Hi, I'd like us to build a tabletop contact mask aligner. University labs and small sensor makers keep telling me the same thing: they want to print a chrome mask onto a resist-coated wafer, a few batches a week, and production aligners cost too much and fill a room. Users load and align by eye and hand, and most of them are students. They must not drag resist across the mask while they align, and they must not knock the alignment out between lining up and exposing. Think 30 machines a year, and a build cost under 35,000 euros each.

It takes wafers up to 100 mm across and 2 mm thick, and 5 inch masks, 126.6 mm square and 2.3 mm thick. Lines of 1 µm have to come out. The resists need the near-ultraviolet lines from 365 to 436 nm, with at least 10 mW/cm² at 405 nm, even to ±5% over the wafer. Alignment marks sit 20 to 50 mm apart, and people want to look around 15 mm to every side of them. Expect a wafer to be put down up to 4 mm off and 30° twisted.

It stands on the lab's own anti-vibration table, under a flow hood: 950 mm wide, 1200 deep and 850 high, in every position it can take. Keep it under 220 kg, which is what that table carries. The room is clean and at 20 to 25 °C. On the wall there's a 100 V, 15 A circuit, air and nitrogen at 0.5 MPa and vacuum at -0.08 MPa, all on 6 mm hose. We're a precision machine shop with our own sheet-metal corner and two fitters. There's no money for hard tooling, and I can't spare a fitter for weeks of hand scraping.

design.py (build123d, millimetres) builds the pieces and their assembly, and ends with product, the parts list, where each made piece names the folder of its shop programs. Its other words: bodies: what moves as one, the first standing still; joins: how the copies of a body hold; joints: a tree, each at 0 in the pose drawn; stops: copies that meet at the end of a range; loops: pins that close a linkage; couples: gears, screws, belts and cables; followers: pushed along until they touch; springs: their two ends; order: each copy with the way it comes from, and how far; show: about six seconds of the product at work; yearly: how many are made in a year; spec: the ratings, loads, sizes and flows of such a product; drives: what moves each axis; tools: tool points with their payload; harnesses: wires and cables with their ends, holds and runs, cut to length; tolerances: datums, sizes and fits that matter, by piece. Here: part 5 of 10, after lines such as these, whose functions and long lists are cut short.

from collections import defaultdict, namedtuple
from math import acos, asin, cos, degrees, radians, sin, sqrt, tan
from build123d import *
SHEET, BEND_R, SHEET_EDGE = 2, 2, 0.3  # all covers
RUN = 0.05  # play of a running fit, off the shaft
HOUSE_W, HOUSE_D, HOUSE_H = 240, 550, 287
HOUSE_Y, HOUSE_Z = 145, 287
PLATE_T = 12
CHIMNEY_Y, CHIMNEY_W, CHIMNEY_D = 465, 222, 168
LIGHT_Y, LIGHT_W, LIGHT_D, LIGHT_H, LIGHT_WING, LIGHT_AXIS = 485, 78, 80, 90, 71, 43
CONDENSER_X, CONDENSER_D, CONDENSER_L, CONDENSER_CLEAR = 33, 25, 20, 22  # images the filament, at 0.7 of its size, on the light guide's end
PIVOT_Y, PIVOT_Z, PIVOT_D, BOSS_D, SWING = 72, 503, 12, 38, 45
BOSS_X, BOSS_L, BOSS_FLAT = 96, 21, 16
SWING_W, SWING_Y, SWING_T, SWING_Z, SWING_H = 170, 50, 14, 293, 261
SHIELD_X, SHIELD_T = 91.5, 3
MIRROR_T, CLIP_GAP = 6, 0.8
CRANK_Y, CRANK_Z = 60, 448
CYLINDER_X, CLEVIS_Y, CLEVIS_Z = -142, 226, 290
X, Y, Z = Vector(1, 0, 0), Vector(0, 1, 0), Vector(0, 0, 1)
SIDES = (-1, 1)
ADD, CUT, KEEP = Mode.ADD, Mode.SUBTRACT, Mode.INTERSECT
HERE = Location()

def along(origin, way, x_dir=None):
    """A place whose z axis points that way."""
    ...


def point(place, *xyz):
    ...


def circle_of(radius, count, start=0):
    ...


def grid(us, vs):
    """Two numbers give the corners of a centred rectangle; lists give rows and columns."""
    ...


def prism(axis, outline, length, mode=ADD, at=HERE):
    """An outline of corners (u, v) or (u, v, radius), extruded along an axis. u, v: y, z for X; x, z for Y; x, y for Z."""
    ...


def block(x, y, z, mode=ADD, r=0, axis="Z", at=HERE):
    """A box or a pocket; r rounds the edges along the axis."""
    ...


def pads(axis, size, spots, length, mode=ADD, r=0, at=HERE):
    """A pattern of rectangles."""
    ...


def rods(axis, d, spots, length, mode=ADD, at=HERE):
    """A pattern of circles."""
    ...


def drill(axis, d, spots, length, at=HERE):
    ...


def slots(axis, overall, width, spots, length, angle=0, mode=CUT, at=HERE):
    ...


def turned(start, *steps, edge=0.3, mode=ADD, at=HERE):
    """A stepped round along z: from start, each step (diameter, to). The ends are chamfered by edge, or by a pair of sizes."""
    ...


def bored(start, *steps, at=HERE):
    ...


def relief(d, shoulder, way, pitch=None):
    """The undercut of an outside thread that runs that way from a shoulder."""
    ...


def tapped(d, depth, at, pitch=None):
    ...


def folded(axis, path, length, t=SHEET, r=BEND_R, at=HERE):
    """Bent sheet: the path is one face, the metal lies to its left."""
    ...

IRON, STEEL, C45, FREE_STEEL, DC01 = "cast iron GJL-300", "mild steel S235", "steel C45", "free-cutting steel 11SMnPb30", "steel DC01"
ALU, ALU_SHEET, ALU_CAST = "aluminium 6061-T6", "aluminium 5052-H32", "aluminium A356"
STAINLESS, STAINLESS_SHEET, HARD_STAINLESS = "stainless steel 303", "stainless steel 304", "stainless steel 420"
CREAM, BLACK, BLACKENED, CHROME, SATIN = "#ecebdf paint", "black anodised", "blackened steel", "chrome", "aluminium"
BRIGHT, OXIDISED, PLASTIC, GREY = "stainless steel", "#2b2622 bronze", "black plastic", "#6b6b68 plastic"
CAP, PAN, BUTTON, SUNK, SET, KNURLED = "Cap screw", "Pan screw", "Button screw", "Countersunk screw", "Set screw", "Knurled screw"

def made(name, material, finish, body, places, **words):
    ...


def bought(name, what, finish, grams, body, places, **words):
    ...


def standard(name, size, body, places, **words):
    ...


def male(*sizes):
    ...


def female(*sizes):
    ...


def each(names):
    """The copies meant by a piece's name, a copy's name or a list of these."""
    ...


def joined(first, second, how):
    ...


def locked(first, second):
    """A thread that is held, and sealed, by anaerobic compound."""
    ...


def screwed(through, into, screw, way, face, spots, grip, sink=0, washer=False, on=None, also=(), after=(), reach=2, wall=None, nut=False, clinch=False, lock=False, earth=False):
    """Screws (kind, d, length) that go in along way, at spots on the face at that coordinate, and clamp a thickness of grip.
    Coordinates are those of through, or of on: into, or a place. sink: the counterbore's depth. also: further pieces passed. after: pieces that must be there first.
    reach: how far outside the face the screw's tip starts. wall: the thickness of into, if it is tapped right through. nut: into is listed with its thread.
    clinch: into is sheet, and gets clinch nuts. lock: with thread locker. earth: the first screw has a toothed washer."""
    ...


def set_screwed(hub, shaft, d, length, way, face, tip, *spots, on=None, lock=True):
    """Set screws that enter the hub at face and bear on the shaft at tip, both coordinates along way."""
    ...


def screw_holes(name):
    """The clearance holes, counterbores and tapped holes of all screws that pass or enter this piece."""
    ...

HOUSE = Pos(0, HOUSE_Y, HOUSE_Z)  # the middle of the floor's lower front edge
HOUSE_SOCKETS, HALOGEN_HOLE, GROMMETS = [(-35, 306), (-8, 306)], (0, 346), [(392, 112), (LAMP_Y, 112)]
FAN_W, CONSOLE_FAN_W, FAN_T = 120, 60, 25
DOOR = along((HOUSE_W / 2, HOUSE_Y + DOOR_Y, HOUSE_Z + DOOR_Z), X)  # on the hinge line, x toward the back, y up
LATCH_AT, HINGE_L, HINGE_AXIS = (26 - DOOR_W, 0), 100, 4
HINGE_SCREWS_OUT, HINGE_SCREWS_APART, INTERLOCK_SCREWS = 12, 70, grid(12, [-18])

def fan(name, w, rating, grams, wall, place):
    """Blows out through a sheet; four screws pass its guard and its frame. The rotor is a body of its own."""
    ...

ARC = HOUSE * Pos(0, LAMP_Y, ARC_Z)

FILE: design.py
screwed("Shutter blade", "Shutter rotor", (BUTTON, 5, 8), -Z, 1, [(0, 0)], 0.1, lock=True)
fan("Fan", FAN_W, "4 W, with a low-speed alarm contact", 120, "Hood", HOUSE * Pos(0, CHIMNEY_Y, HOUSE_H - SHEET - FAN_T))

HINGE, LATCH = f"stepped butt hinge {HINGE_L} mm", "quarter-turn latch 16 mm with wing knob"
LATCH_PLACE, WINDOW_PLACE = DOOR * Pos(*LATCH_AT, SHEET), ARC * along((HOUSE_W / 2, 0, 0), X)
made("Lamp door", DC01, CREAM, "door", DOOR)
bought("Hinge fixed leaf", HINGE, BRIGHT, 65, "frame", DOOR)
bought("Hinge door leaf", HINGE, BRIGHT, 35, "door", DOOR)
screwed("Hinge fixed leaf", "Side panel", (SUNK, 3, 8), -Z, HINGE_AXIS, grid([HINGE_SCREWS_OUT], HINGE_SCREWS_APART), HINGE_AXIS, clinch=True)
screwed("Hinge door leaf", "Lamp door", (SUNK, 3, 6), -Z, HINGE_AXIS, grid([-HINGE_SCREWS_OUT], HINGE_SCREWS_APART), HINGE_AXIS - SHEET, clinch=True)
bought("Latch body", LATCH, CHROME, 20, "door", LATCH_PLACE, threads=[male(16, 1, 0, -12)])
bought("Latch knob", LATCH, CHROME, 20, "latch", LATCH_PLACE)
bought("Latch tongue", "cranked tongue for a quarter-turn latch", "zinc steel", 10, "latch", LATCH_PLACE)
screwed("Latch tongue", "Latch knob", (PAN, 4, 8), Z, -16, [(0, 0)], 2, lock=True)
bought("Arc window", "sight glass M16 with pinhole, welding filter and cross-hair screen", BLACK, 10, "frame", WINDOW_PLACE, threads=[male(16, 1, 0, -8)])
bought("Door nut", "lock nut M16 x 1", "zinc steel", 2.5, ("door", "frame"), [place * Pos(0, 0, -SHEET - 3) for place in (LATCH_PLACE, WINDOW_PLACE)], threads=[female(16, 1, 0, 3)])


# ---------------------------------------------------------------- illuminator

LIGHT = Pos(0, LIGHT_Y, HOUSE_Z + HOUSE_H)
LIGHT_PORTS = [LIGHT * along((side * LIGHT_WING, 0, LIGHT_AXIS), X * side, Y * side) for side in SIDES]
PORT_L, FERRULE_L, LIGHT_ROOF = 13, 13, 7


def make_illuminator_body():
    with BuildPart() as part:
        half, top = LIGHT_W / 2, LIGHT_H - SHEET
        inside = LIGHT_D / 2 - SHEET
        prism("X", [(-inside, 0), (inside, 0), (inside, top - 1.5), (inside - 1.5, top), (1.5 - inside, top), (-inside, top - 1.5)], LIGHT_W)
        prism("Y", [(-LIGHT_WING, 0), (LIGHT_WING, 0), (LIGHT_WING, top - 13), (half + 5, top - 5), (-half - 5, top - 5), (-LIGHT_WING, top - 13)], 2 * inside)
        block(LIGHT_W - 16, LIGHT_D, (18, top - LIGHT_ROOF), CUT, r=8.5, axis="Y")
        drill("Z", 10, [(0, HOUSE_Y + HALOGEN_HOLE[1] - LIGHT_Y)], (0, 18))
        drill("X", CONDENSER_CLEAR, [(0, LIGHT_AXIS)], 2 * LIGHT_WING)
        for side in SIDES:
            drill("X", CONDENSER_D + 0.1, [(0, LIGHT_AXIS)], (side * CONDENSER_X, side * LIGHT_WING))  # condenser seats
        screw_holes("Illuminator body")
    return part.part


def make_illuminator_cover():
    with BuildPart() as part:
        half = LIGHT_D / 2
        folded("X", [(half, 3), (half, LIGHT_H), (-half, LIGHT_H), (-half, 3)], LIGHT_W)
        slots("Y", 31, 3, [(6.2 * (k - 3.5), 64) for k in range(8)], (-half, 0), angle=90)
        slots("Y", 46, 4, grid([0], (71, 77)), (0, half))
        screw_holes("Illuminator cover")
    return part.part


def make_illuminator_baffle():
    """Hangs in the lamp chamber: air gets to the cover's slots, light doesn't."""
    with BuildPart() as part:
        half, roof = LIGHT_D / 2 - 10, LIGHT_H - SHEET - LIGHT_ROOF
        folded("X", [(half, LIGHT_AXIS), (half, roof), (-half, roof), (-half, LIGHT_AXIS)], 44)
        for side in SIDES:
            block(58, (side * half, side * (half - SHEET)), (LIGHT_AXIS - 3, roof - 8), r=2, axis="Y")
        block(20, (-half, 0), (0, LIGHT_AXIS + 9), CUT, r=1, axis="Y")
        screw_holes("Illuminator baffle")
    return part.part


def make_halogen_lamp():
    """With its socket, z from the cover's inner face."""
    with BuildPart() as part:
        block(18, (-8, LIGHT_AXIS - 18), (0, 20))
        turned(20, (9, LIGHT_D / 2 + 4), edge=1)
        screw_holes("Halogen lamp")
    return part.part


def make_light_flange():
    """Its spigot keeps the condenser on its seat, 20 mm before the light guide's end."""
    with BuildPart() as part:
        inner = CONDENSER_X + CONDENSER_L + 0.2 - LIGHT_WING
        turned(inner, (CONDENSER_D - 0.1, 0), (48, 3), (22, PORT_L), edge=(0.3, 0.6))
        bored(inner, (CONDENSER_CLEAR - 1, -2), (10, PORT_L))
        screw_holes("Light flange")
    return part.part


def make_ferrule():
    with BuildPart() as part:
        turned(-11, (10 - RUN, 0), (15, FERRULE_L), edge=0.5)
    return part.part


made("Illuminator body", ALU, CREAM, "frame", LIGHT)
made("Illuminator cover", DC01, CREAM, "frame", LIGHT)
made("Illuminator baffle", DC01, "black paint", "frame", LIGHT)
made("Light flange", ALU, CREAM, "frame", LIGHT_PORTS)
bought("Condenser", f"mounted pair of aspheric condensers {CONDENSER_D} x {CONDENSER_L}, f 16, with heat and yellow filter", "clear", 20, "frame",
       [port * Pos(0, 0, CONDENSER_X - LIGHT_WING) for port in LIGHT_PORTS], material="glass")
bought("Halogen lamp", "halogen lamp 12 V 50 W in ceramic socket", "white ceramic", 20, "frame", LIGHT * along((0, SHEET - LIGHT_D / 2, LIGHT_AXIS), Y))
screwed("Hood", "Illuminator body", (PAN, 4, 8), Z, -SHEET, grid(110, (-28, 20)), SHEET, on="into")
screwed("Illuminator cover", "Halogen lamp", (PAN, 3, 8), Y, -LIGHT_D / 2, [(0, LIGHT_AXIS - 5)], SHEET)
screwed("Illuminator cover", "Illuminator body", (CAP, 5, 12), Y, -LIGHT_D / 2, [(0, 11)], SHEET)
screwed("Illuminator cover", "Illuminator body", (PAN, 3, 8), -Z, LIGHT_H, [(0, 0)], SHEET, wall=LIGHT_ROOF)
# Baffle and lamp socket are screwed to the body, and stay there when the cover is lifted for a new bulb.
screwed("Illuminator body", "Illuminator baffle", (SUNK, 4, 12), -Z, LIGHT_H - SHEET, grid([0], 32), LIGHT_ROOF - 0.2, sink=0.2, clinch=True)
screwed("Illuminator body", "Halogen lamp", (CAP, 3, 20), Z, 0, grid(11, [-23]), 14, sink=4)
screwed("Light flange", "Illuminator body", (SUNK, 3, 8), -Z, 3, circle_of(18, 3, 90), 3)


# ---------------------------------------------------------------- swing

PIVOT = Pos(0, PIVOT_Y, PIVOT_Z)
PIVOT_ENDS = [PIVOT * along((0, 0, 0), X * side) for side in SIDES]  # z outward, x toward the back
SWING_BACK = SWING_Y + SWING_T
PLATE_FRONT = HOUSE_Y - PLATE_T
SWING_STOPS = grid(150, [305])
SWING_MIRROR_W, SWING_MIRROR_L, SWING_MIRROR_CORNER = 126, 180, 30  # its clips sit on the cut corners, outside the beam
SWING_MIRROR = along((0, SWING_BACK, PIVOT_Z - 100), Y)
BEARING_X, BEARING_D, BEARING_GRIP = BOSS_X + BOSS_L - 8, 24, 0.01
SHIELD_POSTS = [(SWING_Y + SWING_T / 2, z) for z in (325, 474)]
SHIELD_EAR_Z, EAR_SCREW_Z = (469, 482), 478.5
CRANK = Vector(CYLINDER_X, CRANK_Y, CRANK_Z)
CLEVIS = Vector(CYLINDER_X, CLEVIS_Y, CLEVIS_Z)
CYLINDER = along(CLEVIS, CRANK - CLEVIS)  # z along the rod, y up and back
CYLINDER_REACH, CYLINDER_NOSE = (CRANK - CLEVIS).length, 168
SWING_STROKE = (point(PIVOT * Rot(-SWING, 0, 0), CRANK - PIVOT.position) - CLEVIS).length - CYLINDER_REACH
KNUCKLE = CYLINDER * Pos(0, 0, CYLINDER_REACH)
KNUCKLE_W, CRANK_BLOCK_W = 22, 20
SWITCH_ZS = (78, 128)


def make_pivot_bracket():
    """Its origin is on the pivot axis."""
    with BuildPart() as part:
        back = PLATE_FRONT - PIVOT_Y
        prism("X", [(BOSS_FLAT, 14), (BOSS_FLAT, -45), (back - 10, -140), (back, -140), (back, 14)], 12)
        screw_holes("Pivot bracket")
    return part.part


def make_pivot_housing():
    with BuildPart() as part:
        turned(0, (BOSS_D, BOSS_L), edge=1)
        bored(0, (PIVOT_D + 1, BEARING_X - BOSS_X - 1), (21, BEARING_X - BOSS_X), (BEARING_D - BEARING_GRIP, BOSS_L))  # M7 seat of a 6901 bearing
        block((BOSS_FLAT, BOSS_D), BOSS_D, (0, BOSS_L), CUT)
        screw_holes("Pivot housing")
    return part.part


def make_pivot_shaft():
    with BuildPart() as part:
        turned(-BEARING_X - 6, (PIVOT_D, BEARING_X + 6), edge=0.5)
        screw_holes("Pivot shaft")
    return part.part


def make_pivot_cap():
    with BuildPart() as part:
        turned(0, (15.5, 3))
        screw_holes("Pivot cap")
    return part.part


def make_pivot_collar():
    with BuildPart() as part:
        turned(SWING_W / 2, (BOSS_D, SHIELD_X), (18, BOSS_X - 0.2), edge=0.5)
        bored(SWING_W / 2, (PIVOT_D + 0.1, BOSS_X))
    return part.part


def make_pivot_lug():
    with BuildPart() as part:
        block(20, (SWING_BACK - PIVOT_Y, 12), 36)
        drill("X", PIVOT_D, [(0, 0)], 20)
        screw_holes("Pivot lug")
    return part.part


def make_swing_plate():
    with BuildPart() as part:
        half = SWING_W / 2
        low, high = (z - SWING_Z for z in SHIELD_EAR_Z)
        edge = [(half, 0), (half, low, 3), (SHIELD_X, low), (SHIELD_X, high), (half, high, 3), (half, SWING_H - 4), (half - 4, SWING_H)]
        prism("Y", [*edge, *((-u, *rest) for u, *rest in edge[::-1])], (0, SWING_T))
        drill("Y", 8, [(0, FOCUS_PIN_Z - SWING_Z)], (0, SWING_T))
        screw_holes("Swing plate")
    return part.part


def make_swing_mirror():
    with BuildPart() as part:
        block(SWING_MIRROR_W, SWING_MIRROR_L, (0, MIRROR_T))
        chamfer(part.edges().filter_by(Axis.Z), SWING_MIRROR_CORNER)
    return part.part


def make_light_shield():
    """Its origin is on the pivot axis."""
    with BuildPart() as part:
        prism("X", [(-16, 0), (-20, -24), (-20, -34), (-1, -34, 2), (-1, -168, 2), (-20, -172), (-20, -184), (-3, -188), (-3, -226, 2), (58, -212, 3), (24, -72), (16, 0)], (0, SHIELD_T))
        rods("X", BOSS_D, [(0, 0)], (0, SHIELD_T))
        drill("X", 18.2, [(0, 0)], (0, SHIELD_T))
        screw_holes("Light shield")
    return part.part


def make_swing_stop():
    with BuildPart() as part:
        turned(-11, (8, 0), (13, PLATE_FRONT - SWING_BACK), edge=1)
        relief(8, 0, -1)
        pads("Z", (4, 14), [(side * 7.5, 0) for side in SIDES], (6, 16), CUT)
    return part.part


def make_crank_block():
    """z runs outward from the swing plate's edge, x toward the back."""
    with BuildPart() as part:
        block((-14, 9), (-17, 12), (0, CRANK_BLOCK_W))
        bored(0, (10, CRANK_BLOCK_W))
        screw_holes("Crank block")
    return part.part


def make_crank_pin():
    with BuildPart() as part:
        neck = -CYLINDER_X - KNUCKLE_W / 2 - SWING_W / 2 - CRANK_BLOCK_W - 0.1
        end = neck + KNUCKLE_W
        turned(-16, (10, 0), (14, neck), (10 - RUN, end + 0.2), (8, end + 1.25), (10 - RUN, end + 4), edge=(1, 0.5))
        relief(10, 0, -1)
        block(10, 1.6, (end + 2.2, end + 4), CUT)
    return part.part


def make_knuckle():
    with BuildPart() as part:
        block(KNUCKLE_W, KNUCKLE_W, (-32, 11))
        chamfer(part.edges().filter_by(Axis.X).group_by(Axis.Z)[-1], 4)
        drill("X", 10, [(0, 0)], KNUCKLE_W)
        tapped(10, 15, along((0, 0, -32), -Z), 1.25)
        screw_holes("Knuckle")
    return part.part


def make_clevis():
    """Its origin is on the cylinder's rear pin."""
    with BuildPart() as part:
        floor = HOUSE_Z - CLEVIS_Z
        prism("Y", [(-16, -20), (54, -20), (54, floor), (24, floor), (24, -10), (16, -10), (16, 10), (8.1, 10), (8.1, -13), (-8.1, -13), (-8.1, 10), (-16, 10)], (-9, 17))
        drill("X", 8, [(0, 0)], 32)
        screw_holes("Clevis")
    return part.part


def make_clevis_pin():
    with BuildPart() as part:
        turned(-19, (8 - RUN, -16.85), (6, -16.1), (8 - RUN, 16), (12, 19))
    return part.part


def make_swing_cylinder():
    with BuildPart() as part:
        turned(17, (29, 40), (26.5, CYLINDER_NOSE - 22), (29, CYLINDER_NOSE), (22, CYLINDER_NOSE + 14), edge=1)
        block(16, 18, (0, 17))
        rods("X", 18, [(0, 0)], 16)
        drill("X", 8, [(0, 0)], 16)
        bored(32 + SWING_STROKE, (25, 96 + SWING_STROKE), (10, CYLINDER_NOSE + 14))  # the knuckle is set so that the stroke ends at full swing
        for port in CYLINDER_PORTS:
            bored(-5, (5, 0), (14, 3), at=port)
    return part.part


def make_swing_rod():
    with BuildPart() as part:
        turned(82, (25 - RUN, 96), (10 - RUN, CYLINDER_REACH - 40), (10, CYLINDER_REACH - 19))
    return part.part


def make_switch_bracket():
    """Clamped on the cylinder's nose, its origin; the long leg runs back beside the barrel."""
    with BuildPart() as part:
        folded("Y", [(18, SHEET), (-20, SHEET), (-20, -112)], (-18, 26))
        prism("Z", [(-20, -18), (17, -18, 17), (17, 26, 26), (-20, 26)], (-112, SHEET), KEEP)
        drill("Z", 22.3, [(0, 0)], (0, SHEET))
        screw_holes("Switch bracket")
    return part.part


def make_dog_bar():
    """Rides on the knuckle and presses a switch at each end of the swing."""
    with BuildPart() as part:
        hump = SWITCH_ZS[0] + 4 - CYLINDER_REACH
        prism("X", [(-10, -9), (10, -9), (10, -32), (0, -42, 6), (0, hump + 9, 6), (2, hump + 5), (2, hump - 5), (0, hump - 9), (-10, hump - 9)], (-27, -23))
        block((-23, -KNUCKLE_W / 2), 20, (-30, -9))
        screw_holes("Dog bar")
    return part.part


def make_micro_switch(name):
    """Lies on z = 0 with its roller toward -y."""
    with BuildPart() as part:
        block(28, 16, (0, 10), r=2)
        block(5 + RUN, (-8, -2.5), (3 - RUN, 7), CUT)
        screw_holes(name)
    return part.part


def make_switch_roller():
    """Drawn pressed in by 1 mm."""
    with BuildPart() as part:
        block(5, (-12.5, -3), (3, 7))
        rods("Z", 5, [(0, -12.5)], (3, 7))
    return part.part


made("Pivot bracket", ALU, CREAM, "frame", [PIVOT * Pos(side * (BOSS_X + 6), 0, 0) for side in SIDES])
made("Pivot housing", FREE_STEEL, CHROME, "frame", [end * Pos(0, 0, BOSS_X) for end in PIVOT_ENDS])
for side, bracket in zip(SIDES, each("Pivot bracket")):
    screwed("Front plate", bracket, (CAP, 6, 20), -Y, HOUSE_Y - PIVOT_Y, grid([0], (-22, -60, -100)), PLATE_T - 6.5, sink=6.5, on="into")
screwed("Pivot bracket", "Pivot housing", (CAP, 4, 45), -Y, PLATE_FRONT - PIVOT_Y, grid([0], 14), 38, sink=7)
standard("Pivot bearing outer", "BEARING 6901", "frame", [end * Pos(0, 0, BEARING_X) for end in PIVOT_ENDS])
standard("Pivot bearing inner", "BEARING 6901", "swing", [end * Pos(0, 0, BEARING_X) for end in PIVOT_ENDS])
joined("Pivot bearing outer", "Pivot housing", "press")
made("Pivot shaft", STAINLESS, BRIGHT, "swing", PIVOT_ENDS[1])
made("Pivot cap", STAINLESS, BRIGHT, "swing", [end * Pos(0, 0, BEARING_X + 6) for end in PIVOT_ENDS])
screwed("Pivot cap", "Pivot shaft", (SUNK, 4, 12), -Z, 3, [(0, 0)], 3, lock=True)
made("Pivot collar", FREE_STEEL, CHROME, "swing", PIVOT_ENDS)
made("Swing plate", ALU, CREAM, "swing", Pos(0, SWING_Y, SWING_Z))
made("Pivot lug", ALU, CREAM, "swing", [PIVOT * Pos(side * (SWING_W / 2 - 10), 0, 0) for side in SIDES])
screwed("Pivot lug", "Swing plate", (CAP, 5, 25), -Y, 12, grid([0], 25), 16.5, sink=3.5)
set_screwed("Pivot lug", "Pivot shaft", 4, 5, -Y, 12, PIVOT_D / 2, (0, 0))
made("Light shield", ALU_SHEET, BLACK, "swing", [PIVOT * Pos(x, 0, 0) for x in (-SHIELD_X - SHIELD_T, SHIELD_X)])
bought("Shield spacer", "spacer 4.5 x 8 x 6.5", "nickel", 2, "swing", [along((side * SWING_W / 2, *SHIELD_POSTS[0]), X * side) for side in SIDES])
screwed("Swing plate", "Swing plate", (PAN, 3, 6), Y, SWING_Y, grid(SWING_W / 2 + SHIELD_X, [EAR_SCREW_Z]), 0, on=HERE, lock=True)  # close the ears' front holes
for k, under in enumerate((["Shield spacer-1"], [], ["Shield spacer-2"], [])):
    side = SIDES[k // 2]
    screwed(each("Light shield")[k // 2], "Swing plate", (BUTTON, 4, 16), X * -side, side * (SHIELD_X + SHIELD_T), [SHIELD_POSTS[k % 2]], SHIELD_T + len(under) * (SHIELD_X - SWING_W / 2), on=HERE, also=under)
made("Swing stop", STAINLESS, BRIGHT, "frame", [along((x, PLATE_FRONT, z), -Y) for x, z in SWING_STOPS], threads=[male(8, 1.25, 0, -11)])
locked("Swing stop", "Front plate")
